We fit prosthetic limbs and supply them to clinics across several countries. We need a myoelectric prosthetic arm with a multi-grip hand for adults whose limb ends below the elbow: right side, large size.

1. Volume is 200 a year of this size and side, each fitted to its wearer's scan. Works cost should stay under €3,000 with battery.
2. The limb ends 100 mm beyond the bony points of the elbow. It is about 65 mm across near its end and 79 mm at the elbow.
3. From the limb's end to the tip of the straight middle finger: at most 345 mm. Palm without thumb: at most 95 mm wide. Forearm: at most 105 mm across, to pass a sleeve. Mass: under 1 kg with battery.
4. It carries 8 kg hanging from the hooked fingers of the lowered arm. From palm to elbow it must also bear 8 kg with the forearm level.
5. Straight digits hold these loads at their pads: index and middle finger 0.75 kg each, ring and little finger 0.38 kg each, thumb 1.5 kg. The thumb holds its load sideways too.
6. It makes power, hook, key, pinch and tripod grips. An open hand closes to a fist within 2.5 s at nominal battery voltage, and a closed grip holds without power.
7. The palm can be set to within 5° of any angle from 90° one way to 90° the other, and stays there under load.
8. One charge lasts 14 hours of ordinary wear. The wearer changes the battery without tools and charges it off the arm.
9. Skin contact meets ISO 10993-1, in daily sweat. What lies on the limb comes out for washing, and the fit is tightened with the other hand while worn.
10. The maker has a general prototype and small-series shop: machining, several kinds of 3D printing, sheet work, bending, welding, finishing and electronics assembly. Suppliers cover moulding, casting, forging, stamping, springs and coatings.

---

**What the brief asks of a finger**

The index pad lies 74 mm from its knuckle. Holding 0.75 kg there takes 7.36 N × 74 mm = 0.54 N m. A tendon inside an 18 mm finger gets a lever of 5.2 mm at the straight knuckle, so it must pull 105 N, or about 110 N with friction. Bending both joints by 90° draws in 21.4 mm of tendon. For a fist in 2.5 s the drive must move at 8.6 mm/s or more.

With the forearm level, 8 kg in the palm hangs 28 mm off the wrist axis and twists the wrist with 78.5 N × 28 mm = 2.2 N m.

**Drives in the palm, battery in the forearm**

The drives are 72 mm long and a two-cell pack is 74 mm. The hand reaches 172 mm past the wrist seam, so the 345 mm limit leaves 173 mm up to the limb. The wrist and its cable loop use 44 mm of that. Pack and drives end to end need 146 mm and do not fit in the other 129. Side by side they might, but five tendons would then cross a turning wrist, and the hand could not be unplugged. So the drives go into the palm and only eight electrical contacts cross the wrist.

**Four motors for five digits**

Ring and little finger need half the load of the others. One motor serves both through a balance bar, which lets one finger go on closing when the other meets the object. A fifth motor would add a screw, bearings and a bridge channel for force that nobody asked for. The cost aim decides against it. Four 12 mm gear motors stand side by side at 13 mm pitch.

**From motor to tendon**

Winding the tendon on the motor shaft fails: 63 N mm over 117 N is a lever of 0.54 mm, and less half the 0.7 mm cord that leaves a drum only 0.4 mm across. A lead screw gives the ratio, and at about 36% efficiency it locks itself, so a grip holds without current.

The screw's pitch follows from the closing time. An M5 thread of 0.8 mm at 580 rpm moves 7.7 mm/s and closes in 2.8 s. A 10-24 UNC thread of 1.058 mm moves 10.2 mm/s and closes in 2.1 s. With the nut's guide at 87%, 63 N mm gives 117 N. The thumb draws in only 12.1 mm, so its motor can be geared 100:1 against the fingers' 63:1.

The screws are turned from stainless 303 and the nuts milled from brass. Each nut slides on a 3 mm ground rod, which stops it turning and takes its tilt. Thrust bearings carry the pull, the fingers' in a milled aluminium plate and the thumb's against the motors' wall, so none of it reaches a gearbox. The block that holds the motors is sintered nylon with its ends and seats machined.

**One joint, used nine times**

Four knuckles, four middle joints and the thumb share one kit: a fork and two lugs, a 3 mm pin, two flanged acetal bushes and a torsion spring. The spring gives 12 N mm at the straight joint, against 8 N mm of finger weight. A linkage would open the finger without a spring, but it fixes the ratio between the joints. The tendon lets the finger wrap round what it meets. Alumina rings guide the cord on each side of a joint, so that it does not saw into nylon.

Each knuckle slides into the palm on a T-shaped tail 19.7 mm high. The tail takes the finger's moment; its small screw only keeps it in place.

The cord ends on a knurled aluminium spool in the tip. Drawn out, turned and pressed back, the spool takes up stretch.

**A thumb set by hand and closed by motor**

Key, pinch and tripod grips need the thumb at about 30°, 56° and 64° of swing. It swings through 68° on a leaf screwed to the palm. A second thumb motor would cost another drive, and the wearer has a free hand for this. A bought friction insert of 1.5 N m holds the setting. The sideways load needs 14.7 N × 63 mm = 0.93 N m.

The thumb's tendon turns round one pulley in the palm. A second pulley keeps it on the swing axis, so that its pull hardly turns the thumb.

**A wrist that locks with teeth**

A friction wrist that holds 2.2 N m needs 79 N at its 28 mm rim before it turns, which is hard work for one hand. A motor would add mass and cost for a joint that only has to be set. So a sprung button engages a ring of 52 internal teeth, in steps of 6.9°. If one tooth alone bears the load it sees 93 N, and about 28 MPa at its root.

Stops limit the turn to 90° each way. The cable therefore needs no slip ring: it winds one and a half loose turns round the axis, with 118 mm between its ties.

**A forearm made for one wearer**

Frames and covers follow the scan, so they cannot share a mould. At 200 a year, tools for the hand's many nylon pieces would not pay either. All of these are sintered in PA12, which asks for reamed bores where pins and bushes fit.

The liner is the exception. It comes in a stock size, so a mould pays, and TPU is soft on the skin. A bead and two ridges hold it in the frames; with the laces slack it folds in and pulls out for washing. A ratchet dial tightens two laces with one hand. The white covers sit on four magnets and two pegs each.

**Muscle signals and a day's power**

Two sensors, each with three stainless 316 electrodes, ride on silicone straps in windows of the frames and follow the muscle. Their leads lie in channels of the frames and join the battery's wires behind the wrist.

A full grip draws 1 + 1 + 0.6 + 1 A for the motors and 0.1 A for the rest, 3.7 A in all. Two wrist contacts and two wires per pole share it. The pack holds 7.4 V × 2.6 Ah = 19 Wh.

**Assembly and service**

The drive block is built first, and its set screws are tightened last, with each screw pushed onto its thrust bearing. Thumb and fingers go onto the palm, then the block swings in, then the board, back shell and back plate. Wrist, socket, liner and frames make the forearm. Three screws join the hand to it, and battery and covers follow.

**Check against the brief**

- Volume: not shown; the shop's hours for 200 arms must be added up. Only the liner and the rubber pads need moulds. No wearer's scan is in the model yet.
- Cost: not costed; to be priced against €3,000 before release. Four drives, catalogue motors, one joint kit, a hand-set wrist and nylon without tooling serve it.
- Limb: met for the given sizes by a liner 65 mm wide inside near its end and 79 mm at the elbow, 100 mm on, not counting the two 2.4 mm pads that grip there; a limb of another size needs another stock liner.
- Length 310 mm of 345, palm 85 mm of 95, forearm 95 mm of 105: met.
- Mass: about 880 g by estimate; to be weighed.
- 8 kg: to be tested. With the forearm level, estimates give 25 MPa in the palm's heel ribs and 200 N on the worst hand screw. The hook puts about 90 N on each tendon, which bears 550 N.
- Digit loads: index and middle finger 7.7 N against 7.4; ring finger, the longer of its pair, 4.3 N against 3.7; thumb 15 N against 14.7. Ring and little finger pass by calculation; for the others friction decides the thin margins, so they are not shown. All are to be tested; where one falls short, its motor's current limit must rise. Thumb sideways, 24 N: met.
- Grips: the swing covers all settings; to be tested in the hand.
- Fist: 2.1 s at no-load speed; the springs take under a tenth of the motor's 106 N mm, so at most 2.3 s of 2.5: met.
- Holding without power: met by the screw, as its 36% efficiency is under 50%.
- Wrist: ±90° in steps of 6.9°, so within about 3.5° of any angle: met. Its hold under load is to be tested.
- 14 hours: 19 Wh at an estimated mean of 1.2 W is 16 hours; to be tested.
- Battery change without tools: met, as the pack snaps out with about 14 N, but the covers must come off first. The pack charges in a cradle of its own, which is still to be chosen.
- Washing and tightening: the liner comes out, but washing is missed for the sensors, which touch the limb and are screwed to the frames; they need a catch and a plug that the wearer can undo. The dial is laid out for one hand. Only about 60% of the dial's pull is expected at the last lace span, so the fit there is to be tested.
- ISO 10993-1: to be tested, with sweat, once the TPU's grade is fixed.

Weak spots that stay open: the joints have no seals, and the buyer must say what wet and dirt they meet. A push of 50 N on the pad of one straight finger brings the knuckle's slot to an estimated 42 MPa, against 48 for the nylon; the slot needs thicker walls. The wrist cable snags if it is cut 12 mm too long, so the shop needs a cutting gauge.

design.py (build123d, millimetres) builds the pieces and their assembly, and ends with product, the parts list, where each made piece names the folder of its shop programs. Its other words: bodies: what moves as one, the first standing still; joins: how the copies of a body hold; joints: a tree, each at 0 in the pose drawn; after: joints that move first; holds_by: the pair that keeps a setting, or hand, or load; stops: copies that meet at the end of a range; couples: gears, screws, belts and cables; followers: pushed along until they touch; springs: their two ends; cables: drawn only; order: each copy with the way it comes from, and how far; show: about six seconds of the product at work; stands: false if it is held, hung or bolted down; mounted: what a wall, door or bench holds; bends: pressed aside as the other moves; carries: the load of its use; yearly: how many are made in a year; spec: the ratings, loads, sizes and flows of such a product; turn: leaves its place by turning; drives: what moves each axis; tools: tool points with their payload; harnesses: wires and cables with their ends, holds and runs, cut to length. Part 1 of 4:

FILE: design.py
"""Myoelectric below-elbow arm: large right hand with four motors, hand-set wrist, battery inside the forearm.

The arm's frame: origin on the wrist axis at the seam of palm and wrist, elbow toward +x, thumb toward +z, palm toward -y.
A digit's frame: origin on its pivot, x toward the tip, z out of its back; it bends about +y.
"""
import math

from build123d import *


AXIS_HEIGHT = 52.3
ADD, CUT, KEEP = Mode.ADD, Mode.SUBTRACT, Mode.INTERSECT
HERE = Location()
LEAD_IN, PRESS = 0.3, 0.03  # PRESS: a hole in nylon is so much under its pin or bush

# Skins, as rows: x, y from, y to, z from, z to, fullness (2 is an ellipse)
PALM = [(-92, -14, 3, -38, 39, 4), (-80, -16.5, 7.5, -39.5, 40, 3.8), (-60, -19.5, 12.5, -40, 40, 3.3), (-42, -23.5, 15, -40, 39.5, 2.9),
        (-22, -26.5, 19, -40, 38.5, 2.6), (-14, -27.5, 22, -38, 37, 2.4), (-7, -28, 25.5, -34.5, 34.5, 2.15), (0, -28, 28, -31, 31, 2), (3, -28, 28.5, -30.6, 30.6, 2)]
PHALANX = [(0, -8.9, 8.9, -8.5, 8.5, 2.9), (0.5, -8.8, 8.8, -8.3, 9.6, 2.5), (1, -8.9, 8.9, -7.8, 11.8, 2.3)]  # x as a share of its length
FINGERTIP = [(-5, -8.9, 8.9, -8, 10.4, 2.5), (11, -8.8, 8.8, -8, 9.8, 2.5)]
FINGER_END = [(-19, -8.3, 8.3, -8.4, 8.9, 2.5), (-11, -7.8, 7.8, -9.8, 6.6, 2.6), (-5.5, -7, 7, -9.8, 4.4, 2.5), (-2.2, -5.4, 5.4, -8.3, 2.4, 2.3),
              (-0.6, -3.2, 3.2, -6, 0.4, 2), (0, -0.9, 0.9, -3.6, -1.8, 2)]  # x from the very tip
THUMB_TIP = [(-5, -9, 9, -6.3, 12.2, 3.4), (2, -9, 9, -6.5, 11.8, 3.3), (9, -9, 9, -8.3, 8.3, 3.1), (18, -8.5, 8.5, -10, 4.8, 3), (26, -8, 8, -9.2, 4.8, 2.9),
             (31, -7.1, 7.1, -6.3, 5.6, 2.8), (34.4, -5.3, 5.3, -2.4, 5.8, 2.5), (35.6, -3, 3, 0.4, 4.2, 2.2)]
# Forearm: x, height of its centre, radius of the covers, radius of the frames
FOREARM = [(12, 0, 31.9, 30.9), (30, 0, 33.6, 30.9), (50, -0.9, 34.8, 31.9), (80, -2.1, 36.8, 33.7), (106, -3.2, 39.2, 35.9), (131, -4.2, 41.7, 38),
           (157, -5.1, 43.8, 39.9), (186, -6, 45.3, 41.4), (215, -7, 46, 43.4), (235, -7.6, 47, 45.4), (262, -8.3, 48, 48)]

# Fingers: knuckle x and z, fan, roll, first segment, fingertip, bend of both joints as drawn
LONG_PHALANX, SHORT_PHALANX, LONG_TIP, SHORT_TIP = 39, 30, 44.5, 35.5
FINGERS = {"index": (-83, 30, 8.5, 3.5, LONG_PHALANX, LONG_TIP, 85), "middle": (-88.5, 11, 4.5, 3, LONG_PHALANX, LONG_TIP, 85),
           "ring": (-87.5, -8, -1.5, 3, LONG_PHALANX, SHORT_TIP, 80), "little": (-86.5, -28.1, -5.5, 6, SHORT_PHALANX, SHORT_TIP, 67)}
KNUCKLE_Y, FINGER_RANGE = -6, 90
NAIL_LENGTH, NAIL_WIDTH, NAIL_CORNER, NAIL_GROOVE, SEAM_DEPTH = 9.5, 14.4, 3, 0.6, 0.45
SIDE_SEAM_Z, ROOT_NOTCH = -1, (2.6, 1.6)
PAD_LENGTH, PAD_SEAT = 19, -5.6
SPOOL_AT, SPOOL_HEAD, SPOOL_D, SPOOL_HEIGHT, SPOOL_WINDING, SPOOL_FLANGE = (12, 0, -2.8), 11.9, 4, 6.5, 3.2, (6.5, 2.5)
KNOT_ROOM, SPOOL_EYE = (2.5, 1.4), (1, 0.7)  # across, and how far above the flange
PULLER_D, PULLER_PITCH, PULLER_DEPTH = 3, 0.5, 1.5  # M3 in the spool's flange, for the screw that draws it out and turns it

# One joint serves all nine: two lugs with bushes in a fork, on a dowel pin
SHOULDER, BOSS_R, LUG_R, LUG_IN, LUG_OUT, FORK_R, FORK_HALF = 4.2, 3.9, 5.5, 3.45, 5.55, 5.9, 6.15
PIN_D, PIN_LENGTH, BUSH_D, BUSH_BORE, BUSH_LENGTH, BUSH_FLANGE = 3, 17, 4.5, 3.1, 5.4, (5.6, 0.4)
WIRE_D, COIL_R, COIL_PITCH, COILS, SPRING_LEG, SPRING_PRELOAD = 0.7, 3, 0.73, 8, 9, 43  # 12 N mm open, against 8 of a finger's weight; 36 N mm and 1170 MPa closed
LEG_HOLE, LEG_Y, LEG_Z = 1.4, 3, 2.7  # the legs bear on the upper sides of their holes
TENDON_D, TENDON_HOLE, KNUCKLE_LEVER, MIDDLE_LEVER, THUMB_LEVER = 0.7, 1.6, 5.2, 3.8, 5.2  # the levers of the straight joints; they grow with the bend
MOUTH_D, MOUTH_BORE, MOUTH_LENGTH, MOUTH_R, MOUTH_TILT = 3.5, 1.5, 2.5, 2.5, 16  # a ceramic ring guides the tendon on each side of a joint
TAIL_END, TAIL_LOW, TAIL_HIGH, TAIL_NECK, TAIL_HALF, TAIL_PLAY, TAIL_SCREW_AT, KNUCKLE_WALL = -10, -8.2, 11.5, -7.6, 7, 0.15, (-2.5, 6.8), 1.8

# Thumb: x along its swing axis, z along its body, y out of the palm
THUMB_ROOT, THUMB_SKEW, THUMB_TILT, THUMB_SWING = (-31.5, -22.5, 26), 7, 26, 68
THUMB_PIVOT, THUMB_RISE, THUMB_BEND, THUMB_RANGE = (7.5, 0, 39.5), 62, 30, 90  # it bends in a plane through the swing axis, so its own press does not swing it
THUMB_HALF, BARREL_R, THUMB_WAIST, THUMB_SHEAR, THUMB_STEP, THUMB_BEVEL = 9, 7.6, 14, 0.6, (7, 0.7), 13
THUMB_SIDE = [(13.5, -10), (13.5, 12), (10.2, 25), (13, 58), (2.2, 58), (-21.5, 26.5), (-21.5, -10)]
HATCH = [(2, 15.5), (1, 32), (-8.8, 37.6), (-18.2, 25), (-18.2, 15.5)]
HATCH_THICK, HATCH_SCREW, HATCH_NOTCH = 1.6, (-2.2, 27.5), (-16.8, 26.2)
THUMB_PAD_AT, THUMB_PAD_HEEL, THUMB_PAD_SLOPE, THUMB_PAD_KINK, THUMB_NAIL = (24, 0, -0.8), 7, 34, 8, (16.5, 9.4, 4)
THUMB_SPOOL_AT = (13.4, -2.5, -1.5)
POCKET_X, POCKET_FLOOR, POCKET_EDGE, POCKET_SLOPE, POCKET_WALL = (-22, 15), -8, -18.3, 0.8, 1.8
LEAF_THICK, LEAF_SEAT, LEAF_SCREWS, LEAF_SCREW_Z, LEAF_BOW = 5, 4.2, (4.6, -10.4), -12.5, 3.2
LEAF_LUGS, LEAF_LUG_R, LEAF_STOPS, LEAF_TAIL, TAIL_SCREWS, TAIL_SCREW_Z = ((5, 10), (-13.2, -5.5)), 5.3, (115, 247), 7.2, (7.5, -8), 4.5
SWING_PIN_X, SWING_PIN_LENGTH, SWING_BORE, LUG_PLAY = 1.8, 11, 3.1, 0.3
FRICTION_CASE, FRICTION_SHAFT = (10, 8), (5, 7.5)  # the torque insert that keeps the thumb where it is set
CORD_SLOPE, PALM_PULLEY_Z, THUMB_PULLEY_R, THUMB_CHANNEL = 19, -29, 3.7, ((0, -0.5, 10, 90), (0.7, -0.5, 15, 74), (3.4, -0.5, 21.5, 62))
PULLEY_D, PULLEY_ROOT, PULLEY_THICK, PULLEY_GROOVE, PULLEY_BORE, AXLE_D, AXLE_LENGTH, PULLEY_HOUSING = 7.2, 6, 2.2, 1, 2.1, 2, 8, (-36.3, -24.5)
EYELET_Z, EYELET_D, EYELET_SHANK, EYELET_BORE, EYELET_LENGTH, EYELET_HEAD, EYELET_FLARES, EYELET_PASSAGE = -22.3, 3.15, 2.9, 1.5, 2.6, (3.6, 0.8), (0.3, 0.4), 2
HALL_ANGLE, KEY_SWING = 12, 30  # the Hall switch sees the thumb's magnet from the lateral stop to the key grip's setting

# Palm, back shell and back plate
PALM_WALL, PALM_RIM, HEEL_WALL = 2.4, 4, 2.5
HEEL_RIB_X, HEEL_RIB_Y, HEEL_RIB_Z, HEEL_RIB_PLAY = (-11, -2), (-12, 8.5), 27, 0.3
SHELL_WALL, SHELL_PLAY, SHELL_SEAT, SHELL_SCREWS = 1.4, 0.2, 5.6, ((-30, 35.1), (-52, 35.4))
PLATE_GAP, PLATE_THICK, PLATE_ROUND, HEEL_FACET = 0.3, 2, 1.2, (0.9, 3.5)
PLATE_SIDE = [(2, 40), (2, -6.5), (-18, -4.5), (-46, -5), (-62, -8.5), (-74, -6.5), (-83, 1), (-88, 12), (-88, 40)]
HOOKS, HOOK_WIDTH, HOOK_THICK, HOOK_CATCH, HOOK_BARB, LEDGE_LENGTH = ((-16.5, 31.4), (-42, 33)), 6, 1.6, -1.5, 0.9, 20
PALM_PAD_AT, PALM_PAD_SLOPE, PALM_PAD_SIZE = (-64.5, -16.2, 0), 9, (14, 48)
BUTTON_X, BUTTON_D, BUTTON_TOP, BUTTON_FLANGE, SWITCH_HEIGHT, SWITCH_TRAVEL, BUTTON_LIFT = -42, 14, 17.8, 12, 5, 0.25, 0.3

# Actuator block: index, middle, thumb, ring with little finger
MOTOR_Z, MOTOR_Y, MOTOR_FACE, MOTOR_WALL, MOTOR_SCREWS, MOTOR_SCREW_SINK, MOTOR_BACK = (18.5, 5.5, -7.5, -20.5), -4.5, -29.5, 2.5, 9, 0.9, 30
ENCODER_BOARD, SCREW_D, SCREW_PITCH, MOTOR_PILOT, FINGER_SHAFT, THUMB_SHAFT = 26, 4.83, 1.058, 4.03, 6.5, 9.5  # 10-24 UNC
HUB_D, HUB_LENGTH, HUB_BORE, HUB_DEPTH, HUB_DRILL, SET_SCREW_AT = 7.4, 5, 3.02, 3.7, (2.8, 4.3), 2
RELIEF_D, RELIEF_WIDTH, JOURNAL_D, JOURNAL_LENGTH, END_FLOAT = 3.4, 1.85, 2.98, 5.5, 0.2
NUT_LENGTH, NUT_HALF, NUT_SIDES, NUT_OPEN, THUMB_NUT_OPEN, ANCHOR_OFFSET, NUT_PLAY, NUT_CORNER, NUT_SPARE = 5, 3.8, (-3.9, 7.4), -62.9, -43.6, 4.8, 0.3, 0.5, 1.2
GUIDE_AT, GUIDE_D, GUIDE_ROD, GUIDE_BORE, NUT_TOP, SLEEVE_LENGTH, SLEEVE_SIDE, SLEEVE_CLEAR = (5.2, 4.1), 3, 41.5, 3.03, 6.3, 5.5, 2, 4.2
ANCHOR_SHANK, ANCHOR_NECK, ANCHOR_HEAD, ANCHOR_SEAT = (3.02, 4.6), (3.5, 3.2), (5.5, 0.8), 3
BLOCK_END, BLOCK_TOP, BLOCK_HALF, BLOCK_SIDE, BLOCK_EAR, POST_Z, POST_D = -66.5, 2.1, 32.3, 27.25, 2, 29.5, 5.4
BLOCK_SCREWS_X, BOARD_SCREWS_X, HEEL_ABUTMENT, ENCODER_ROOM = (-31, -53), (-24.5, -60.5), (-14, -7), (9.8, 2)
BEARING_BORE, BEARING_D, BEARING_WIDTH, THRUST_D, THRUST_WIDTH, THRUST_RACE, THRUST_BORE, THRUST_SEAT, METAL_PRESS = 3, 6, 2, 8, 3.5, 1, 8.1, 2.8, 0.01  # MR63 and F3-8M
HUB_WASHER, BUFFER_BORE, BUFFER = (7, 3.2, 0.5), 2.8, 1
END_PLATE_THICK, END_PLATE_LOW, END_PLATE_CORNER, END_SCREW_Y = 5, -9.5, 1.5, -5.5
BALANCER_ARM, BALANCER_R, BALANCER_END_R, BALANCER_THICK, BALANCER_BORE, BALANCER_EYE, BALANCER_FLARE = 5.5, 3.4, 2.4, 2, 3.7, 1.8, 0.5
BOARD_Y, BOARD_THICK, BOARD_X, BOARD_HALF, TONGUE_END, TONGUE_HALF = 2.54, 1.6, (-64, -21), 25, 6.7, 5.6
MOTOR_PLUGS_Z, SMALL_PLUGS_X, BEEPER_AT = (20, 10, -10, -20), (-9, -15.5), (-54.5, 17.5)
WRIST_NETS = ["BAT+", "BAT+", "GND", "GND", "EMG1", "EMG2", "+3V3", "GND"]
CONTACT_PITCH, HEADER_ROW_X, HEADER_FACE, CONNECTOR_FACE, CONNECTOR_LENGTH = 2.54, 4.4, 8.5, 9.1, 8.5  # the pins stand 1 behind the encoders' magnets

# Wrist, 56 across and 20 long
WRIST_D, WRIST_LENGTH, RING_LENGTH, WRIST_GAP, WRIST_RANGE = 56, 20, 12.3, 0.2, 90
RING = [(0, -28, 28, -30.7, 30.7, 2), (6, -28, 28, -29, 29, 2), (RING_LENGTH, -28, 28, -28, 28, 2)]
SPIGOT_D, SPIGOT_BORE, SPIGOT_LENGTH, KEY_WIDTH, HAND_SCREW_X, HAND_SCREW_ANGLES = 49.6, 39, 10.5, 5, 7, (56, 176, 296)
RING_FLOOR, TAB_ANGLE, HAND_SCREW_D, HAND_INSERT_D, HAND_INSERT_LENGTH = 7, 36, 2.5, 3.5, 4
JOURNAL_OUT, JOURNAL_IN, JOURNAL_END, JOURNAL_FILLET, RETAINER_D, RETAINER_THICK, RETAINER_SCREW_R = 32, 22, 22.5, 1.5, 38.4, 3.4, 13.5
TEETH, TOOTH_TIP_R, TOOTH_ROOT_R, TOOTH_GAP, TOOTH_FLANK, TEETH_END, LOCK_TEETH, LOCK_HALF = 52, 23, 24.5, 1.1, 15, 18.3, 5, 6.7
RELEASE_X, RELEASE_HALF, RELEASE_TRAVEL, RELEASE_TOP, RELEASE_SPRING, RELEASE_COIL = 4.8, 4.2, 2, 32.8, (9, 19.5), (4, 0.45)
NOSE_D, NOSE_BORE, NOSE_END, NOSE_SCREW_X, STOP_LUG = 49.2, 43, 32, 28.8, 16

# Forearm; places on it are x and degrees up from the middle of a side
COVER_X, COVER_WALL = (12.5, 196), 2
COVER_EDGES = [(12, -96, 95), (50, -92, 95), (80, -79, 95), (106, -66, 95), (130, -57, 94), (149, -50, 89), (167, -43, 81), (196, -36, 66)]
COVER_END = [(160, -39), (172, -33.3), (182, -26), (190, -13), (194, 4), (194.5, 20), (191, 31), (180, 41)]
FRAME_X, FRAME_WALL = (30, 256), 3
FRAME_EDGES = [(30, -80, 66), (140, -82, 68), (165, -82, 58), (197, -82, 40), (256, -82, 38.5)]
FRAME_END = [(231, -58), (236, -42), (249, -22), (254, -2), (247, 15), (232, 24)]
SOCKET_WALL, SOCKET_PLAY, SOCKET_SPLIT, SOCKET_CORNER, BRIM_R, RING_POINTS = 3.1, 0.3, 135, 4, 1.3, 72
SOCKET_MOUTH = [(-130, 241), (-90, 237), (-50, 241), (-18, 253), (8, 258), (30, 251), (45, 231), (62, 207), (90, 198), (118, 207)]  # degrees and x
CONDYLE_AT, CONDYLE_REACH, CONDYLE_PAD = (238, 18), (16, 26), 2.4
FLUTES, FLUTE_DEPTH, VENT_D, VENTS_X = 12, 1.2, 3.5, range(152, 215, 14)
BEAD_X, BEAD_HEIGHT, RIDGE_AT = (138, 142), 1.3, (196, 0)
BULKHEAD_X, BATTERY_X, BATTERY_SIZE, BATTERY_Z = 42, 56, (74, 21, 39), -1
CONTACT_AT, CONTACT_BASE, CONTACT_THICK, CONTACT_LEAF, CONTACT_TAB, CONTACT_POINT, CONTACT_PRESS = (53, 5.2, 6), (8, 16), 0.3, 5, 4.5, -3, 0.9
FRAME_SCREWS, MAGNETS = ((36, 42), (36, -52), (92, 42), (92, -52)), ((56, 42), (56, -52), (110, -50), (178, 22))
MAGNET_D, MAGNET_THICK, MAGNET_SINK, PEGS, PEG_D, PEG_FLOAT = 6, 1.5, 2.5, ((48, 0), (184, 5)), 4, 1
DIAL_AT, DIAL_D, DIAL_SCREWS, DIAL_FLANGE = (116, 4), 22, 29, 1.2
# The side, place and lean of each lace's turns, and last of its knot
LACES = (((-1, 153, 57, 6), (1, 172, 46.5, 0), (-1, 186.5, 38, 9)), ((-1, 193, -76, 20), (1, 206, -76, 30)))
GUIDES = {side: [guide for route in LACES for guide in route if guide[0] == side] for side in (-1, 1)}
HUMP_R, LACE_D, LACE_LIFT, LACE_RAMP, LACE_TUBE, LACE_TURN_R, LACE_WRAP, LACE_DIP = 5.8, 0.8, 0.45, 18, (1.6, 0.2), 4, 160, 21
MESH = ((40, 190, 15, 2.2), (200.5, 250, 9, 1.5))  # from, to, pitch, bar; coarser under the covers
PANEL_EDGES, PANEL_DEPTH, PANEL_RIM, PANEL_BEVEL, RIM_SEAM = [(196, -47, 35.8), (253, -47, 34.3)], 0.7, 3.5, 0.28, (1.6, 2.4)  # the seam in degrees above the panel
RIB, RIB_WIDTH, RIB_GROOVE = [(214, 22), (215, 10), (219, 0), (226.5, -18), (234, -41)], 6.5, 1.2
LOOM_Z, LOOM_HOLE, LOOM_COIL, TIE_X, TIE_Z = -13, 10.5, 12, (27.1, 28.3), 13.5
SENSOR_AT, SENSOR_SIZE, SENSOR_FLOOR, SENSOR_WALL, SENSOR_LID = (165, -15), (32, 20), -7.2, 1.2, -1.2
ELECTRODE_PITCH, ELECTRODE_D, ELECTRODE_HEAD, ELECTRODE_EDGE, ELECTRODE_RELIEF, ELECTRODE_NECK, ELECTRODE_STUD = 10.5, 7, 1.5, 1, 1.1, 1.5, 5.1
SENSOR_BOARD, SENSOR_BOSS = 1, 1.9
STRAP_SCREWS, STRAP_WIDTH, STRAP_THICK, STRAP_HOLE, STRAP_PRESS, SENSOR_ROOM, LEAD_Y, LEAD_PADS_X, LEAD_PORT_X = 22, 6, 1.5, 2.1, 0.3, 2.8, 6, -11, (94, 112)

# Countersunk screws: diameter, length, pitch (negative: it forms its own thread)
SCREWS = {"Spool screw": (2, 10, 0.4), "Hand screw": (HAND_SCREW_D, 8, 0.45), "Motor screw": (1.6, 3, 0.35),
          "Hatch screw": (2, 6, -0.7), "Shell screw": (2, 6, -0.7), "Leaf screw": (2, 8, -0.7), "Knuckle screw": (2, 6, -0.7),
          "Plate screw": (2, 10, -0.7), "Dial screw": (2, 4, 0.4), "Socket screw": (2.5, 8, -0.9), "Frame screw": (2.5, 10, -0.9), "Retainer screw": (2.5, 10, -0.9)}

BLOCK_LOW = MOTOR_Y - NUT_HALF
THREAD_END = MOTOR_FACE - BLOCK_END + THRUST_SEAT - THRUST_WIDTH  # from the motor's face
FINGER_START, THUMB_START = MOTOR_WALL + HUB_WASHER[2] + END_FLOAT, MOTOR_WALL + THRUST_WIDTH
FINGER_SHOULDER, THUMB_SHOULDER = THREAD_END - FINGER_START, THREAD_END - THUMB_START - END_FLOAT  # each screw lies on the thrust bearing that takes its pull, and floats at its other end
SCREW_STARTS = [FINGER_START, FINGER_START, THUMB_START, FINGER_START]
CORD_R = (PULLEY_ROOT + TENDON_D) / 2
SOCKET_SINK = FRAME_WALL + SOCKET_PLAY
RELEASE_IN = JOURNAL_OUT / 2 + RELEASE_TRAVEL


# Features

def toward(point, way):
    """A place whose z points the given way."""
    return Plane(point, z_dir=way).location


def polar(radius, angle):
    return radius * math.cos(math.radians(angle)), radius * math.sin(math.radians(angle))


def slab(x, y, z, mode=ADD, at=(HERE,)):
    """A box between the given limits, at each place."""
    with Locations(*[place * Pos(sum(x) / 2, sum(y) / 2, sum(z) / 2) for place in at]):
        Box(*(abs(b - a) for a, b in (x, y, z)), mode=mode)


def rod(d, z0, z1, mode=ADD, at=(HERE,)):
    """A cylinder along the z of each place."""
    with Locations(*[place * Pos(0, 0, (z0 + z1) / 2) for place in at]):
        Cylinder(d / 2, abs(z1 - z0), mode=mode)


def turned(outline, mode=ADD, at=(HERE,)):
    """An outline of (radius, z), revolved about the z of each place."""
    with BuildPart(mode=Mode.PRIVATE) as tool:
        with BuildSketch(Plane.XZ):
            Polygon(*outline, align=None)
        revolve(axis=Axis.Z)
    add([tool.part.moved(place) for place in at], mode=mode)


def across(sketch, y0, y1, mode=ADD, at=(HERE,)):
    """A sketch in x and z, extruded from y0 to y1 at each place."""
    with BuildPart(mode=Mode.PRIVATE) as tool:
        extrude(Plane.XZ.offset(-y0) * sketch, amount=y1 - y0, dir=(0, 1, 0))
    add([tool.part.moved(place) for place in at], mode=mode)


def outline(points, radius=0, grow=0):
    with BuildSketch() as sketch:
        with BuildLine():
            Polyline(*points, close=True)
        make_face()
        if radius:
            fillet(sketch.vertices(), radius)
        if grow:
            offset(amount=grow)
    return sketch.sketch


def beyond(curve, far):
    """All that lies between a curve in x and z and the line x = far."""
    with BuildSketch() as sketch:
        with BuildLine():
            Spline(*curve)
            Polyline(curve[-1], (far, curve[-1][1]), (far, curve[0][1]), curve[0])
        make_face()
    return sketch.sketch


def seat(d, depth, at, over=0.5):
    """A bore with a lead-in, going down from each place."""
    turned([(0, over), (d / 2 + LEAD_IN, over), (d / 2 + LEAD_IN, 0), (d / 2, -LEAD_IN), (d / 2, -depth), (0, -depth)], CUT, at)


def countersink(d, depth, at, over=2):
    """The clearance hole and 90 degree seat of a countersunk screw whose head lies at each place."""
    head, hole = 0.95 * d, d / 2 + 0.15
    turned([(0, over), (head + 0.1, over), (head + 0.1, -0.1), (hole, hole - head - 0.2), (hole, -depth), (0, -depth)], CUT, at)


def between(rows, x):
    """The row at x, on smooth curves that pass through all rows and never overshoot them."""
    k = max([i for i in range(len(rows) - 1) if rows[i][0] <= x], default=0)
    rate = lambda i: [(v - u) / (rows[i + 1][0] - rows[i][0]) for u, v in zip(rows[i], rows[i + 1])]
    slope = lambda i: [2 * p * q / (p + q) if p * q > 0 else 0 for p, q in zip(rate(max(i - 1, 0)), rate(min(i, len(rows) - 2)))]
    h = rows[k + 1][0] - rows[k][0]
    t = (x - rows[k][0]) / h
    return [(1 + 2 * t) * (1 - t) ** 2 * a + t * (1 - t) ** 2 * h * p + t * t * (3 - 2 * t) * b + t * t * (t - 1) * h * q
            for a, b, p, q in zip(rows[k], rows[k + 1], slope(k), slope(k + 1))][1:]


def spread(a, b, count):
    return [a + (b - a) * i / (count - 1) for i in range(count)]


def skin(rows, wall=0, count=16):
    """A smooth solid along x through the rows; with wall, the solid that lies so far inside it."""
    run = [0]
    for a, b in zip(rows, rows[1:]):
        run.append(run[-1] + math.hypot(b[0] - a[0], max(abs(v - u) for u, v in zip(a[1:5], b[1:5]))))
    table, wires = [(s, *row) for s, row in zip(run, rows)], []
    for s in spread(0, run[-1], count):
        (x, *sides, n), ahead = between(table, s), between(table, s + 0.01)
        y0, y1, z0, z1 = (v + way * wall * min(math.hypot(1, (w - v) / (ahead[0] - x)), 1.3) for v, w, way in zip(sides, ahead[1:5], (1, -1, 1, -1)))
        points = []
        for k in range(24):
            c, d = polar(1, 15 * k - 90)
            r = (abs(c) ** n + abs(d) ** n) ** (-1 / n)
            points.append(Vector(x, (y0 + y1 + (y1 - y0) * r * c) / 2, (z0 + z1 + (z1 - z0) * r * d) / 2))
        wires.append(Wire([Edge.make_spline(points, periodic=True, parameters=list(range(25)))]))
    return Solid.make_loft(wires)


def mouth_start(lever):
    """How far from a joint the bore of a tendon's guide begins to curve away."""
    return lever + TENDON_D / 2 + MOUTH_R + 0.8


def mouth(lever):
    """The middle of the guide behind a joint, with z out of its seat. It leans into the bend, so that the cord presses it home."""
    c, s = polar(MOUTH_R + MOUTH_BORE / 2, MOUTH_TILT)
    return Pos(mouth_start(lever) - s, 0, c - MOUTH_R - lever - TENDON_D / 2) * Rot(0, -90 - MOUTH_TILT, 0)


def throat(lever, way=1):
    """The middle of a channel where it meets its guide, before (-1) or behind (1) a joint."""
    return Pos(way * (mouth_start(lever) - 0.4), 0, 0.15 - lever)


def pull(lever, bend):
    """The length of tendon that bends a joint so far."""
    r, (c, s) = MOUTH_R + TENDON_D / 2, polar(1, bend / 2)
    return 2 * (mouth_start(lever) * (1 - c) + (lever + r) * s) - r * math.radians(bend)


# Places

ARM = Pos(0, 0, AXIS_HEIGHT)
AXIAL = Plane.YZ.location  # z along the wrist axis, x toward the back of the hand
CROSS = Rot(-90, 0, 0)  # z along y
FLIP, BACK = Rot(180, 0, 0), Rot(0, 0, 180)
KNUCKLES = [Plane((x, KNUCKLE_Y, z), (-1, 0, 0), (0, 1, 0)).location * Rot(0, 0, fan) * Rot(roll, 0, 0) for x, z, fan, roll, *_ in FINGERS.values()]
BENDS = [finger[6] for finger in FINGERS.values()]
PHALANGES = [knuckle * Rot(0, bend, 0) for knuckle, bend in zip(KNUCKLES, BENDS)]
MIDDLE_JOINTS = [phalanx * Pos(finger[4], 0, 0) for phalanx, finger in zip(PHALANGES, FINGERS.values())]
TIPS = [joint * Rot(0, bend, 0) for joint, bend in zip(MIDDLE_JOINTS, BENDS)]
TAIL_SCREW = toward((TAIL_END - KNUCKLE_WALL + 0.1, *TAIL_SCREW_AT), (-1, 0, 0))
LEAF = Plane(THUMB_ROOT, (-1, 0, 0), (0, 0, 1)).location * Rot(0, THUMB_SKEW, 0)
THUMB = LEAF * Rot(-THUMB_TILT, 0, 0)
THUMB_HEAD = Pos(THUMB_PIVOT) * Rot(0, -THUMB_RISE, 0)
THUMB_JOINT = THUMB * THUMB_HEAD
THUMB_END = THUMB_JOINT * Rot(0, THUMB_BEND, 0)
THUMB_PAD = Pos(THUMB_PAD_AT)
SPOOL, THUMB_SPOOL = Pos(SPOOL_AT), Pos(THUMB_SPOOL_AT) * CROSS
SPOOLS = [*(tip * SPOOL for tip in TIPS), THUMB_END * THUMB_SPOOL]
JOINTS, SEGMENTS = [*KNUCKLES, *MIDDLE_JOINTS, THUMB_JOINT], [*PHALANGES, *TIPS, THUMB_END]
LEVERS = [KNUCKLE_LEVER] * 4 + [MIDDLE_LEVER] * 4 + [THUMB_LEVER]
MOUTHS = [place * mouth(lever) for joint, segment, lever in zip(JOINTS, SEGMENTS, LEVERS) for place in (joint * BACK, segment)]
LEAF_HEADS = [Pos(x, POCKET_FLOOR + LEAF_SEAT, LEAF_SCREW_Z) * CROSS for x in LEAF_SCREWS]
SWING_FRONT, SWING_REAR, FRICTION_LUG = (toward((x, 0, 0), (x, 0, 0)) for x in (THUMB_SIDE[0][0], THUMB_SIDE[-1][0], LEAF_LUGS[1][0]))
SWING_BORES = [(SWING_FRONT, PIN_D, THUMB_SIDE[0][0] + 0.5), (SWING_REAR, FRICTION_CASE[0], FRICTION_CASE[1] + 1)]
HATCH_HEAD = Pos(HATCH_SCREW[0], THUMB_HALF, HATCH_SCREW[1]) * CROSS
TAIL_HEADS = [LEAF * toward((x, POCKET_FLOOR - POCKET_WALL, TAIL_SCREW_Z), (0, -1, 0)) for x in TAIL_SCREWS]
CORD = LEAF * Rot(-CORD_SLOPE, 0, 0)  # z along the thumb's tendon, from the palm's pulley to the swing axis
EYELET = CORD * Pos(0, 0, EYELET_Z)
PALM_PULLEY = CORD * Pos(CORD_R, 0, PALM_PULLEY_Z) * Rot(90, 0, 0)
THUMB_PULLEY = Pos(0, *polar(THUMB_PULLEY_R, THUMB_TILT - CORD_SLOPE + THUMB_SWING / 2)) * AXIAL  # inside the tendon's bend: it holds the cord on the swing axis
AXLE_MOUTH, AXLE_DEPTH = THUMB_PULLEY * Pos(0, 0, THUMB_SIDE[0][0]), THUMB_SIDE[0][0] + AXLE_LENGTH / 2 + 0.5
PULLEYS = [PALM_PULLEY, THUMB * THUMB_PULLEY]
AXLES = [pulley * Pos(0, 0, -AXLE_LENGTH / 2 - sink) for pulley, sink in zip(PULLEYS, (0.8, 0))]
THUMB_WAY = [*(Pos(x, y, z) * Rot(0, -rise, 0) for x, y, z, rise in THUMB_CHANNEL), THUMB_HEAD * throat(THUMB_LEVER, -1)]
THUMB_MAGNET = Rot(THUMB_TILT + HALL_ANGLE + KEY_SWING / 2, 0, 0) * toward((0, 0.3 - BARREL_R, 0), (0, -1, 0))
HALL = LEAF * Pos(0, POCKET_FLOOR - POCKET_WALL, -polar(BARREL_R, HALL_ANGLE)[1])
PALM_PAD = Plane(PALM_PAD_AT, (1, 0, 0), (0, 1, 0)).location * Rot(0, PALM_PAD_SLOPE, 0)
MOTORS = [Plane((MOTOR_FACE, MOTOR_Y, z), (0, 0, 1), (-1, 0, 0)).location for z in MOTOR_Z]
MOTOR_HEADS = [motor * Pos(side * MOTOR_SCREWS / 2, 0, MOTOR_WALL - MOTOR_SCREW_SINK) for motor in MOTORS for side in (-1, 1)]
GUIDE_SEATS = [motor * Pos(*GUIDE_AT, MOTOR_WALL) for motor in MOTORS]
GUIDE_ROOTS = [motor * Pos(*GUIDE_AT, MOTOR_FACE - BLOCK_END) * FLIP for motor in MOTORS]
FINGER_STROKE, THUMB_STROKE = pull(KNUCKLE_LEVER, FINGER_RANGE) + pull(MIDDLE_LEVER, FINGER_RANGE), pull(THUMB_LEVER, THUMB_RANGE)
PULLS = [FINGER_STROKE * bend / FINGER_RANGE for bend in BENDS]
NUT_PULLS = [PULLS[0], PULLS[1], -THUMB_STROKE * THUMB_BEND / THUMB_RANGE, (PULLS[2] + PULLS[3]) / 2]  # the thumb's nut pulls toward the fingers
NUTS = [motor * Pos(0, 0, MOTOR_FACE - (NUT_OPEN if travel > 0 else THUMB_NUT_OPEN) - travel) for motor, travel in zip(MOTORS, NUT_PULLS)]
NUT_ANCHOR = Pos(ANCHOR_OFFSET, -NUT_HALF, 0) * Rot(90, 0, 0)
ANCHORS = [nut * NUT_ANCHOR for nut in NUTS]
THUMB_STOP = MOTOR_FACE - MOTOR_WALL - THUMB_NUT_OPEN - NUT_LENGTH / 2 - SLEEVE_LENGTH - BUFFER - 0.1
GUIDE_MOUTHS = [place * Pos(0, 0, THUMB_STOP * (k == 2)) for k, place in enumerate(GUIDE_SEATS)]
BUFFERS = [place * Pos(0, 0, BUFFER / 2) for place in (*GUIDE_ROOTS[:2], GUIDE_MOUTHS[2], GUIDE_ROOTS[3])]
THRUSTS = [*(motor * Pos(0, 0, THREAD_END + THRUST_WIDTH) * FLIP for motor in MOTORS), MOTORS[2] * Pos(0, 0, MOTOR_WALL)]
BEARINGS = [motor * Pos(0, 0, THREAD_END + THRUST_WIDTH + 0.2) for motor in MOTORS]
BALANCER_TILT = math.degrees(math.asin((PULLS[2] - PULLS[3]) / 2 / BALANCER_ARM))
BALANCER = ANCHORS[3] * Pos(0, 0, ANCHOR_NECK[1] - BALANCER_THICK - 0.1) * Rot(0, 0, -BALANCER_TILT)
BLOCK_HEADS = [Pos(x, BLOCK_LOW + BLOCK_EAR, side * POST_Z) * CROSS for x in BLOCK_SCREWS_X for side in (-1, 1)]
BOARD_HEADS = [Pos(x, BOARD_Y + BOARD_THICK, side * POST_Z) * CROSS for x in BOARD_SCREWS_X for side in (-1, 1)]
END_HEADS = [toward((BLOCK_END - END_PLATE_THICK, END_SCREW_Y, side * POST_Z), (-1, 0, 0)) for side in (-1, 1)]
SHELL_HEADS = [Pos(x, SHELL_SEAT, side * z) * CROSS for x, z in SHELL_SCREWS for side in (-1, 1)]
BOARD = Pos(0, BOARD_Y, 0) * CROSS
SWITCH = BOARD * Pos(BUTTON_X, 0, BOARD_THICK)
VIBRATOR = Pos(-19.2, -20, -14) * CROSS


def radial(x, radius, angle):
    """A place on the wrist that looks outward; the angle counts from the back of the hand toward the thumb."""
    return Plane((x, *polar(radius, angle)), (1, 0, 0), (0, *polar(1, angle))).location


def on_arm(side, x, angle, lift=0, cover=False):
    """A place on a frame (or cover) that looks outward; side is -1 toward the body and 1 away from it."""
    centre, cover_r, frame_r = between(FOREARM, x)
    c, s = polar(1, angle)
    radius = (cover_r if cover else frame_r) + lift
    return Plane((x, side * c * radius, centre + s * radius), (1, 0, 0), (0, side * c, s)).location


def lying(side, x, angle, lift=0, cover=False):
    """The same place, leaning with the forearm's taper."""
    here, ahead = (on_arm(side, x + step, angle, lift, cover) for step in (0, 1))
    return here * Rot(0, -math.degrees(math.atan((here.inverse() * ahead).position.Z)), 0)


def unrolled(point):
    """A point's x, its angle round the arm from the middle of the outer side, and its lift over the frames."""
    centre, _, radius = between(FOREARM, point.X)
    return point.X, math.degrees(math.atan2(point.Z - centre, point.Y)), math.hypot(point.Y, point.Z - centre) - radius


def lace_guide(side, x, angle, lean):
    """The place of a lace's guide on its frame, with x away from the frame's edge."""
    return lying(side, x, angle) * Rot(0, 0, side * math.copysign(90 - lean, angle))


def lace_turn(guide):
    """The middle of the guide's bend, whose plane dips toward the liner as the taut lace does."""
    return lace_guide(*guide) * Rot(0, -LACE_DIP, 0) * Pos(-LACE_TURN_R, 0, 0)


def round_turn(guide):
    """The lace's way through a guide's tube, toward the elbow."""
    points = [(lace_turn(guide) * Pos(*polar(LACE_TURN_R, angle))).position for angle in spread(-LACE_WRAP / 2, LACE_WRAP / 2, 9)]
    return points if points[0].X < points[-1].X else points[::-1]


def lace_span(start, end, ramp=False):
    """The lace's way between two points. Between the frames it sinks onto the liner; from the dial it gets there down a ramp."""
    (x0, a0, lift0), (x1, a1, lift1) = unrolled(start), unrolled(end)
    floor, places = LACE_LIFT - SOCKET_SINK, []
    for t in spread(0, 1, round((end - start).length / 3) + 1)[1:-1]:
        x, angle = x0 + (x1 - x0) * t, a0 + (a1 - a0) * t
        r = between(FOREARM, x)[2] + floor
        straight = lambda lift, gone: r / math.cos(max(math.acos(r / (r + lift - floor)) - math.radians(abs(gone)), 0)) - r
        inside = (abs(between(FRAME_EDGES, x)[angle > 0]) - abs(angle)) / LACE_RAMP
        behind = SOCKET_SINK * (1 + polar(1, 90 * max(-1, min(inside, 1)))[1]) / 2 * ramp + straight(lift0 - SOCKET_SINK * ramp, angle - a0)
        bead = BEAD_HEIGHT * min(1.5 - abs(x - sum(BEAD_X) / 2) / 6, 1)
        places.append(on_arm(1, x, angle, floor + max(behind, bead, straight(lift1, angle - a1))))
    return places


def from_dial(route):
    start = DIAL * Pos(*polar(DIAL_D / 2 - 1, math.copysign(65, -route[0][2])), 0.6)
    return [start, *lace_span(start.position, round_turn(route[0])[0], ramp=True)]


SIDES = (-1, 1)
TURNS = sorted(guide for route in LACES for guide in route[:-1])
RELEASE_AXIS = Pos((RELEASE_X + RING_LENGTH) / 2, 0, 0) * CROSS
HAND_HEADS = [radial(HAND_SCREW_X, WRIST_D / 2 - 0.1, angle) for angle in HAND_SCREW_ANGLES]
HAND_INSERTS = [radial(HAND_SCREW_X, SPIGOT_D / 2 - 0.1, angle) for angle in HAND_SCREW_ANGLES]
NOSE_HEADS = [radial(NOSE_SCREW_X, FOREARM[0][3] - SOCKET_SINK - 0.1, 22.5 + 45 * k) for k in range(8)]
RETAINER_HEADS = [AXIAL * Pos(*polar(RETAINER_SCREW_R, 45 + 90 * k), JOURNAL_END + RETAINER_THICK) for k in range(4)]
FRAME_HEADS = {side: [lying(side, *at, -0.1) for at in FRAME_SCREWS] for side in SIDES}
MAGNET_FACES = {side: [lying(side, *at, -MAGNET_SINK, cover=True) for at in MAGNETS] for side in SIDES}
SENSORS = {side: lying(side, *SENSOR_AT, -0.3) for side in SIDES}
STRAP_ENDS = [Pos(way * STRAP_SCREWS, 0, 0) for way in (-1, 1)]
ELECTRODES = [Pos(k * ELECTRODE_PITCH, 0, SENSOR_FLOOR) for k in (-1, 0, 1)]
DIAL = lying(1, *DIAL_AT, -0.15)
DIAL_FEET = [Pos(side * DIAL_SCREWS / 2, 0, 0) for side in SIDES]
DIAL_HEADS = [foot * Pos(0, 0, DIAL_FLANGE) for foot in DIAL_FEET]
BATTERY = Pos(BATTERY_X, 0, BATTERY_Z)
CONTACTS = [Pos(CONTACT_AT[0], side * CONTACT_AT[1], CONTACT_AT[2]) for side in SIDES]
PEG_PLACES = {side: [toward(on_arm(side, *at).position, (0, side, 0)) for at in PEGS] for side in SIDES}


# Digits

def fork_end(rear=-SHOULDER):
    """Shapes the root of a segment: two cheeks for the pin, a shoulder on the back, room to bend on the palm side."""
    with BuildSketch(mode=Mode.PRIVATE) as behind:
        add(outline([(-20, 20), (rear, 20), (rear, 3), (0.3, 0), (20.3, -20), (-20, -20)] if rear > 0 else
                    [(-20, 20), (rear, 20), (rear, 3), (0.3 - BOSS_R, 0), (0.3, 0), (20.3, -20), (-20, -20)]))
        Circle(BOSS_R, mode=CUT)
    across(behind.sketch, -15, 15, CUT)
    with BuildSketch(mode=Mode.PRIVATE) as gap:
        with Locations((-5, 0)):
            SlotCenterToCenter(10, 2 * FORK_R)
    across(gap.sketch, -FORK_HALF, FORK_HALF, CUT)
    turned([(0, -12), (1.9, -12), (1.9, -8.7), ((PIN_D - PRESS) / 2, -8.2), ((PIN_D - PRESS) / 2, 8.2), (1.9, 8.7), (1.9, 12), (0, 12)], CUT, [CROSS])
    rod(LEG_HOLE, 0, SPRING_LEG + 0.6, CUT, [toward((0, LEG_Y, LEG_Z), (1, 0, 0))])


def lug_end(at):
    """Shapes the far end of a segment: two lugs for the bushes, with the spring between them, and a slanted face that stops the bent joint."""
    across(outline([(-SHOULDER, 25), (-SHOULDER, -0.3 - SHOULDER), (-13.7, -14), (25, -14), (25, 25)]), -15, 15, CUT, [at])
    with BuildSketch(mode=Mode.PRIVATE) as lug:
        Circle(LUG_R)
        add(outline([(0, LUG_R), (-6, LUG_R), (-6, -3.5), (0, -3.5)]))
    for y in (LUG_IN, -LUG_OUT):
        across(lug.sketch, y, y + LUG_OUT - LUG_IN, ADD, [at])
    seat(BUSH_D - PRESS, LUG_OUT, [at * turn * CROSS * Pos(0, 0, LUG_OUT) for turn in (HERE, FLIP)])
    rod(LEG_HOLE, 0, SPRING_LEG + 1.2, CUT, [at * toward((0, -LEG_Y, LEG_Z), (-1, 0, 0))])


def tendon_mouth(lever, at=HERE, funnel=False):
    """The seat of a tendon's guide at a joint; x runs into the piece. A funnel behind it lets the cord leave aslant."""
    r, floor = MOUTH_D / 2 + 0.1, -MOUTH_LENGTH / 2
    behind = [(r - 0.6, floor), (r + 0.6, floor - 1.2), (r + 0.6, floor - 3.6), (0, floor - 3.6)] if funnel else [(0, floor)]
    turned([(0, 4), (r, 4), (r, floor), *behind], CUT, [at * mouth(lever)])


def tendon_way(*places):
    """A channel that runs smoothly through the places, along their x."""
    square = Wire.make_polygon([(0, y * TENDON_HOLE / 2, z * TENDON_HOLE / 2) for y, z in ((1, 1), (-1, 1), (-1, -1), (1, -1))])
    add(Solid.make_loft([square.moved(place) for place in places]), mode=CUT)


def spool_pocket(at):
    """A bore for the spool's drum, the seat into which its knurl bites, and room to turn it when it is drawn out."""
    drum, flange, thick = SPOOL_D / 2 + 0.05, (SPOOL_FLANGE[0] - PRESS) / 2, SPOOL_FLANGE[1]
    turned([(0, SPOOL_HEIGHT), (drum, SPOOL_HEIGHT), (drum, SPOOL_WINDING), (flange, SPOOL_WINDING), (flange, -thick),
            (flange + LEAD_IN, -thick - LEAD_IN), (flange + LEAD_IN, -8), (0, -8)], CUT, [at])


def nail(rows, root, width, corner, floor):
    """The groove round a nail: a U, open toward the tip, sunk into the skin."""
    with BuildPart() as groove:
        with BuildSketch(Plane.XY.offset(floor)):
            with Locations((root + 15, 0)):
                RectangleRounded(30, width, corner)
                RectangleRounded(30 - 2 * NAIL_GROOVE, width - 2 * NAIL_GROOVE, corner - NAIL_GROOVE, mode=CUT)
        extrude(amount=15)
        add(skin(rows, SEAM_DEPTH), mode=CUT)
    return groove.part


def make_knuckle():
    """Its tall T-shaped tail slides into the palm from the back and takes the finger's moment; the screw only keeps it there."""
    with BuildPart() as knuckle:
        slab((TAIL_END, TAIL_NECK), (-TAIL_HALF, TAIL_HALF), (TAIL_LOW, TAIL_HIGH))
        chamfer(knuckle.faces().sort_by(Axis.X)[0].edges(), LEAD_IN)
        across(outline([(TAIL_NECK, TAIL_LOW), (0, TAIL_LOW), (0, TAIL_HIGH - 4.5), (TAIL_NECK, TAIL_HIGH)]), -LUG_OUT, LUG_OUT)
        lug_end(HERE)
        tendon_mouth(KNUCKLE_LEVER, BACK, funnel=True)
        rod(1.6, -6.5, 0, CUT, [TAIL_SCREW])
    return knuckle.part


def phalanx(length):
    rows, joint = [(row[0] * (length + 4) - 5, *row[1:]) for row in PHALANX], Pos(length, 0, 0)
    with BuildPart() as segment:
        add(skin(rows, count=5))
        with BuildPart(mode=CUT):  # a seam along each side
            slab((BOSS_R + 1, length), (-10, 10), (SIDE_SEAM_Z, SIDE_SEAM_Z + NAIL_GROOVE))
            add(skin(rows, SEAM_DEPTH, count=5), mode=CUT)
        fork_end()
        lug_end(joint)
        tendon_mouth(KNUCKLE_LEVER)
        tendon_mouth(MIDDLE_LEVER, joint * BACK)
        tendon_way(throat(KNUCKLE_LEVER), joint * throat(MIDDLE_LEVER, -1))
    return segment.part


def make_phalanx():
    return phalanx(LONG_PHALANX)


def make_short_phalanx():
    return phalanx(SHORT_PHALANX)


def fingertip_rows(length):
    return FINGERTIP + [(length + row[0], *row[1:]) for row in FINGER_END]


def pad_seat(length):
    return Pos(length - PAD_LENGTH, 0, PAD_SEAT)


def fingertip(length):
    with BuildPart() as tip:
        add(skin(fingertip_rows(length)))
        add(nail(fingertip_rows(length), length - NAIL_LENGTH, NAIL_WIDTH, NAIL_CORNER, -0.5), mode=CUT)
        slab((0, 30), (-12, 12), (-10, 0), CUT, [pad_seat(length)])
        fork_end()
        slab((-10, ROOT_NOTCH[1] - SHOULDER), (-ROOT_NOTCH[0] / 2, ROOT_NOTCH[0] / 2), (0, 15), CUT)
        spool_pocket(SPOOL)
        countersink(2, 6, [SPOOL * Pos(0, 0, SPOOL_HEAD)])
        tendon_mouth(MIDDLE_LEVER, funnel=True)
    return tip.part


def make_fingertip():
    return fingertip(LONG_TIP)


def make_short_fingertip():
    return fingertip(SHORT_TIP)


def make_finger_pad():
    with BuildPart() as pad:
        add(skin(fingertip_rows(LONG_TIP)).moved(pad_seat(LONG_TIP).inverse()))
        across(outline([(0.1, 0), (30, 0), (30, -10), (0.6, -10)]), -12, 12, KEEP)
    return pad.part

def make_tendon_spool():
    """The tendon takes two turns round the drum and ends in a knot inside it. The flange's straight knurl locks it in steps of 0.5 of cord"""
    r, flange, thick, (room, top) = SPOOL_D / 2, SPOOL_FLANGE[0] / 2, SPOOL_FLANGE[1], KNOT_ROOM
    with BuildPart() as spool:
        turned([(1, SPOOL_HEIGHT), (r - LEAD_IN, SPOOL_HEIGHT), (r, SPOOL_HEIGHT - LEAD_IN), (r, 0), (flange - LEAD_IN, 0), (flange, -LEAD_IN), (flange, -thick),
                (room / 2, -thick), (room / 2, top), (1, top)])  # M2
        rod(PULLER_D, -thick, PULLER_DEPTH - thick, CUT)  # M3
        rod(SPOOL_EYE[0], 0, SPOOL_D, CUT, [Pos(0, 0, SPOOL_EYE[1]) * AXIAL])
    return spool.part


def make_bush():
    with BuildPart() as bush:
        rod(BUSH_D, -BUSH_LENGTH, 0)
        chamfer(bush.faces().sort_by(Axis.Z)[0].edges(), LEAD_IN)
        rod(BUSH_FLANGE[0], 0, BUSH_FLANGE[1])
        rod(BUSH_BORE, -10, 10, CUT)
    return bush.part


def return_spring(bend):
    """The one torsion spring of all joints, wound up by the joint's bend."""
    height = (COILS + bend / 360) * COIL_PITCH
    coil = Edge.make_helix(COIL_PITCH, height, COIL_R).moved(Plane((0, -height / 2, 0), (0, 0, 1), (0, 1, 0)).location)
    leg = Vector(polar(SPRING_LEG, bend)[0], 0, -polar(SPRING_LEG, bend)[1])
    with BuildPart() as spring:
        with BuildLine() as path:
            Spline(coil @ 0 - Vector(SPRING_LEG, 0, 0), coil @ 0, tangents=[(1, 0, 0), coil % 0])
            add([coil.trim(k / COILS, (k + 1) / COILS) for k in range(COILS)])
            Spline(coil @ 1, coil @ 1 + leg, tangents=[coil % 1, leg.normalized()])
        with BuildSketch(Plane(coil @ 0 - Vector(SPRING_LEG, 0, 0), z_dir=(1, 0, 0))):
            Circle(WIRE_D / 2)
        sweep(path=path.wire())
    return spring.part


def make_finger_spring():
    return return_spring(BENDS[0])


def make_ring_spring():
    return return_spring(BENDS[2])


def make_little_spring():
    return return_spring(BENDS[3])


def make_thumb_spring():
    return return_spring(THUMB_BEND)


def sector(inner, outer, start, end):
    with BuildSketch() as sketch:
        with BuildLine():
            ThreePointArc(*(polar(outer, a) for a in spread(start, end, 3)))
            ThreePointArc(*(polar(inner, a) for a in spread(start, end, 3)))
            for angle in (start, end):
                Line(polar(inner, angle), polar(outer, angle))
        make_face()
    return sketch.sketch


def under_thumb_seat():
    """All that lies under the thumb pad's seat, which is level toward the tip and falls away behind a round kink."""
    with BuildSketch() as below:
        with BuildLine():
            FilletPolyline(back := polar(-20, THUMB_PAD_SLOPE), (0, 0), (30, 0), radius=THUMB_PAD_KINK)
            Polyline((30, 0), (30, -30), (-30, -30), (-30, back[1]), back)
        make_face()
    return below.sketch


def thumb_pad_side():
    return under_thumb_seat() & outline([(-THUMB_PAD_HEEL - 0.3, 1), (25, 1), (25, -15), (0.6 - THUMB_PAD_HEEL, -15)])


def make_thumb_tip():
    with BuildPart() as tip:
        add(skin(THUMB_TIP))
        add(nail(THUMB_TIP, *THUMB_NAIL, 0), mode=CUT)
        across(thumb_pad_side(), -12, 12, CUT, [THUMB_PAD])
        fork_end(rear=0.3)
        across(sector(9, 11, 75, 139), -4.6, 4.6)  # shroud over the joint; its end is the stop of the open thumb
        spool_pocket(THUMB_SPOOL)
        tendon_mouth(THUMB_LEVER, funnel=True)
    return tip.part


def make_thumb_pad():
    with BuildPart() as pad:
        add(skin(THUMB_TIP).moved(THUMB_PAD.inverse()))
        across(thumb_pad_side(), -12, 12, KEEP)
    return pad.part


def pulley_slot(at):
    """Room for a pulley, open along x, and too close at its sides for the cord to get in."""
    with BuildPart(mode=Mode.PRIVATE) as slot:
        with BuildSketch():
            with Locations((6, 0)):
                SlotCenterToCenter(12, PULLEY_D + 0.6)
        extrude(amount=PULLEY_THICK / 2 + 0.2, both=True)
    add(slot.part.moved(at), mode=CUT)


def make_thumb_body():
    opening = LEAF_STOPS[0] + THUMB_TILT, LEAF_STOPS[1] + THUMB_TILT + THUMB_SWING
    with BuildPart() as thumb:
        extrude(Plane.XZ.offset(-THUMB_HALF) * outline(THUMB_SIDE, 5), amount=2 * THUMB_HALF * math.hypot(1, THUMB_SHEAR), dir=(0, -1, -THUMB_SHEAR))
        fillet([edge for face in thumb.faces().filter_by(Axis.Y) for edge in face.edges()], 2.4)
        with BuildSketch(Plane.YZ):
            Circle(BARREL_R)
            foot = polar(BARREL_R, -6)
            add(outline([foot, (THUMB_HALF + 0.3, THUMB_WAIST + 3), (THUMB_HALF + 0.3, 60), (-THUMB_HALF - 0.3, 60), (-THUMB_HALF - 0.3, THUMB_WAIST + 3), (-foot[0], foot[1])]))
        extrude(amount=30, both=True, mode=KEEP)
        lug_end(THUMB_HEAD)
        across(sector(8.5, 11.5, 95, 139), -5.1, 5.1, CUT, [THUMB_HEAD])
        slab((-SHOULDER - THUMB_STEP[1], 0), (FORK_HALF, 15), (THUMB_STEP[0], 25), CUT, [THUMB_HEAD])
        slab((0, 8), (-20, 0), (THUMB_STEP[0], 25), CUT, [THUMB_HEAD * Pos(-SHOULDER, FORK_HALF, 0) * Rot(0, 0, -THUMB_BEVEL)])
        across(outline(HATCH, 1, 0.25), THUMB_HALF - HATCH_THICK, 10, CUT)
        with BuildPart(mode=CUT):  # the hollow behind the hatch
            across(outline([(-1, 17), (-1, 24.5), (-5.3, 24.5), (-5.3, 31), (-9.5, 31), (-16.3, 24.3), (-16.3, 21.5), (-6.2, 21.5), (-6.2, 17)], 0.6), -4.3, 10)
        rod(1.6, -7.5, 0, CUT, [HATCH_HEAD])
        # pockets for the leaf's lugs; their ends are the stops of the swing
        for x0, x1 in LEAF_LUGS:
            with BuildSketch(Plane.YZ.offset(x0 - LUG_PLAY)):
                Circle(LEAF_LUG_R + LUG_PLAY)
                add(sector(2, 14, *opening))
            extrude(amount=x1 - x0 + 2 * LUG_PLAY, mode=CUT)
        for place, d, depth in SWING_BORES:
            seat(d - PRESS, depth, [place])
        rod(3.3, -MAGNET_THICK, 2, CUT, [THUMB_MAGNET])
        # the tendon comes in by a slit, passes its pulley and curves to the joint
        slab((-TENDON_HOLE / 2, TENDON_HOLE / 2), (-1.4, 10), (-10, THUMB_WAY[0].position.Z), CUT)
        pulley_slot(THUMB_PULLEY * Rot(0, 0, -90))
        seat(AXLE_D - PRESS, AXLE_DEPTH, [AXLE_MOUTH])
        tendon_way(*THUMB_WAY)
        tendon_mouth(THUMB_LEVER, THUMB_HEAD * BACK)
    return thumb.part


def make_thumb_hatch():
    with BuildPart() as hatch:
        across(outline(HATCH, 1), THUMB_HALF - HATCH_THICK, THUMB_HALF)
        chamfer(hatch.faces().sort_by(Axis.Y)[-1].edges(), LEAD_IN)
        countersink(2, 3, [HATCH_HEAD])
        slab((-2, 3), (THUMB_HALF - 0.6, 10), (-0.5, 0.5), CUT, [Pos(HATCH_NOTCH[0], 0, HATCH_NOTCH[1]) * Rot(0, 35, 0)])  # a nick to lift it by
    return hatch.part


def make_thumb_swivel():
    x0, x1, edge = POCKET_X[0] + 0.3, POCKET_X[1] - 0.3, POCKET_EDGE + 0.3
    with BuildPart() as leaf:
        with BuildSketch(mode=Mode.PRIVATE) as plate:
            with BuildLine():
                ThreePointArc((x0, edge + LEAF_BOW), ((x0 + x1) / 2, edge), (x1, edge + LEAF_BOW))
                Polyline((x1, edge + LEAF_BOW), (x1, -4), (x0, -4), (x0, edge + LEAF_BOW))
            make_face()
        across(plate.sketch, POCKET_FLOOR, POCKET_FLOOR + LEAF_THICK)
        fillet(leaf.edges().filter_by(GeomType.CIRCLE).sort_by(Axis.Y)[-1], 0.8)
        rod(2 * (BARREL_R + LUG_PLAY), -30, 30, CUT, [AXIAL])
        for x0, x1 in LEAF_LUGS:  # each lug has a stop for either end of the swing, and a tail that is screwed down from inside the palm
            with BuildSketch(Plane.YZ.offset(x0)):
                add(sector(2, 14, *LEAF_STOPS))
                add(outline([(POCKET_FLOOR, -7.5), (0, -7.5), (0, LEAF_TAIL), (POCKET_FLOOR, LEAF_TAIL)]), mode=KEEP)
                Circle(LEAF_LUG_R)
                Circle(SWING_BORE / 2, mode=CUT)
            extrude(amount=x1 - x0)
        seat(FRICTION_SHAFT[0] - PRESS, FRICTION_SHAFT[1] + 1, [FRICTION_LUG])
        slab((-1.2, 1.2), (-0.8, 8), (-25, 0), CUT, [LEAF.inverse() * CORD])
        countersink(2, 6, LEAF_HEADS)
        rod(1.7, -6.7, 0, CUT, [LEAF.inverse() * head for head in TAIL_HEADS])
    return leaf.part


def make_eyelet():
    (head_d, head), (inner, outer), r, bore = EYELET_HEAD, EYELET_FLARES, EYELET_SHANK / 2, EYELET_BORE / 2
    with BuildPart() as eyelet:
        turned([(bore, inner - EYELET_LENGTH), (bore + inner, -EYELET_LENGTH), (r - LEAD_IN, -EYELET_LENGTH), (r, LEAD_IN - EYELET_LENGTH), (r, 0), (head_d / 2, 0),
                (head_d / 2, head - LEAD_IN), (head_d / 2 - LEAD_IN, head), (bore + outer, head), (bore, head - outer)])
    return eyelet.part


# Palm

def thumb_pocket(grow=0):
    with BuildPart() as pocket:
        for y in (POCKET_FLOOR - grow, 14):
            edge = POCKET_EDGE - POCKET_SLOPE * (y - POCKET_FLOOR) - 1.3 * grow
            with BuildSketch(Plane(LEAF * Plane.XZ.offset(-y).location)):
                with Locations((sum(POCKET_X) / 2, (edge + 40) / 2)):
                    RectangleRounded(POCKET_X[1] - POCKET_X[0] + 2 * grow, 40 - edge, 4.5 + grow)
        loft(ruled=True)
    return pocket.part


def past_knuckles(side_view, half):
    """Cuts a side view away at each knuckle; the outer two cuts run out through the palm's sides, and the middle finger's neighbours spare its seat."""
    for k, knuckle in enumerate(KNUCKLES):
        across(outline(side_view), -half - 15 * (k == 3) + 0.9 * (k == 0), half + 15 * (k == 0) - 0.9 * (k == 2), CUT, [knuckle])


def hook_places():
    """x along the arm, y toward the back of the hand, z outward for the upper pair."""
    return [(Pos(x, 0, side * z), side) for x, z in HOOKS for side in SIDES]


def palm_opening(play=0):
    """Trims a solid to what lies between the palm's knuckle wall and its heel."""
    wall = TAIL_END - KNUCKLE_WALL - play
    slab((-HEEL_WALL - play, 20), (-50, 50), (-60, 60), CUT)
    past_knuckles([(wall, -30), (40, -30), (40, 60), (wall, 60)], 12.5 + play)


def heel_ribs():
    """On each side a rib grows out of the hooks' ledge and leads the rim's load into the heel"""
    x0, z0, (rise, x1), (low, high) = HOOKS[0][0] + HOOK_WIDTH / 2, HOOKS[0][1] + HOOK_THICK + 0.2, HEEL_RIB_X, HEEL_RIB_Y
    with BuildPart() as ribs:
        extrude(outline([(x0, HOOK_CATCH), (x1, low), (x1, high), (rise, PALM_RIM), (x0, PALM_RIM)]), amount=50, both=True)
        across(outline([(x0, z0), (x1, HEEL_RIB_Z), (x1, -HEEL_RIB_Z), (x0, -z0)]), -30, 30, CUT)
        add(skin(PALM, SHELL_WALL + HEEL_RIB_PLAY), mode=KEEP)
    return ribs.part
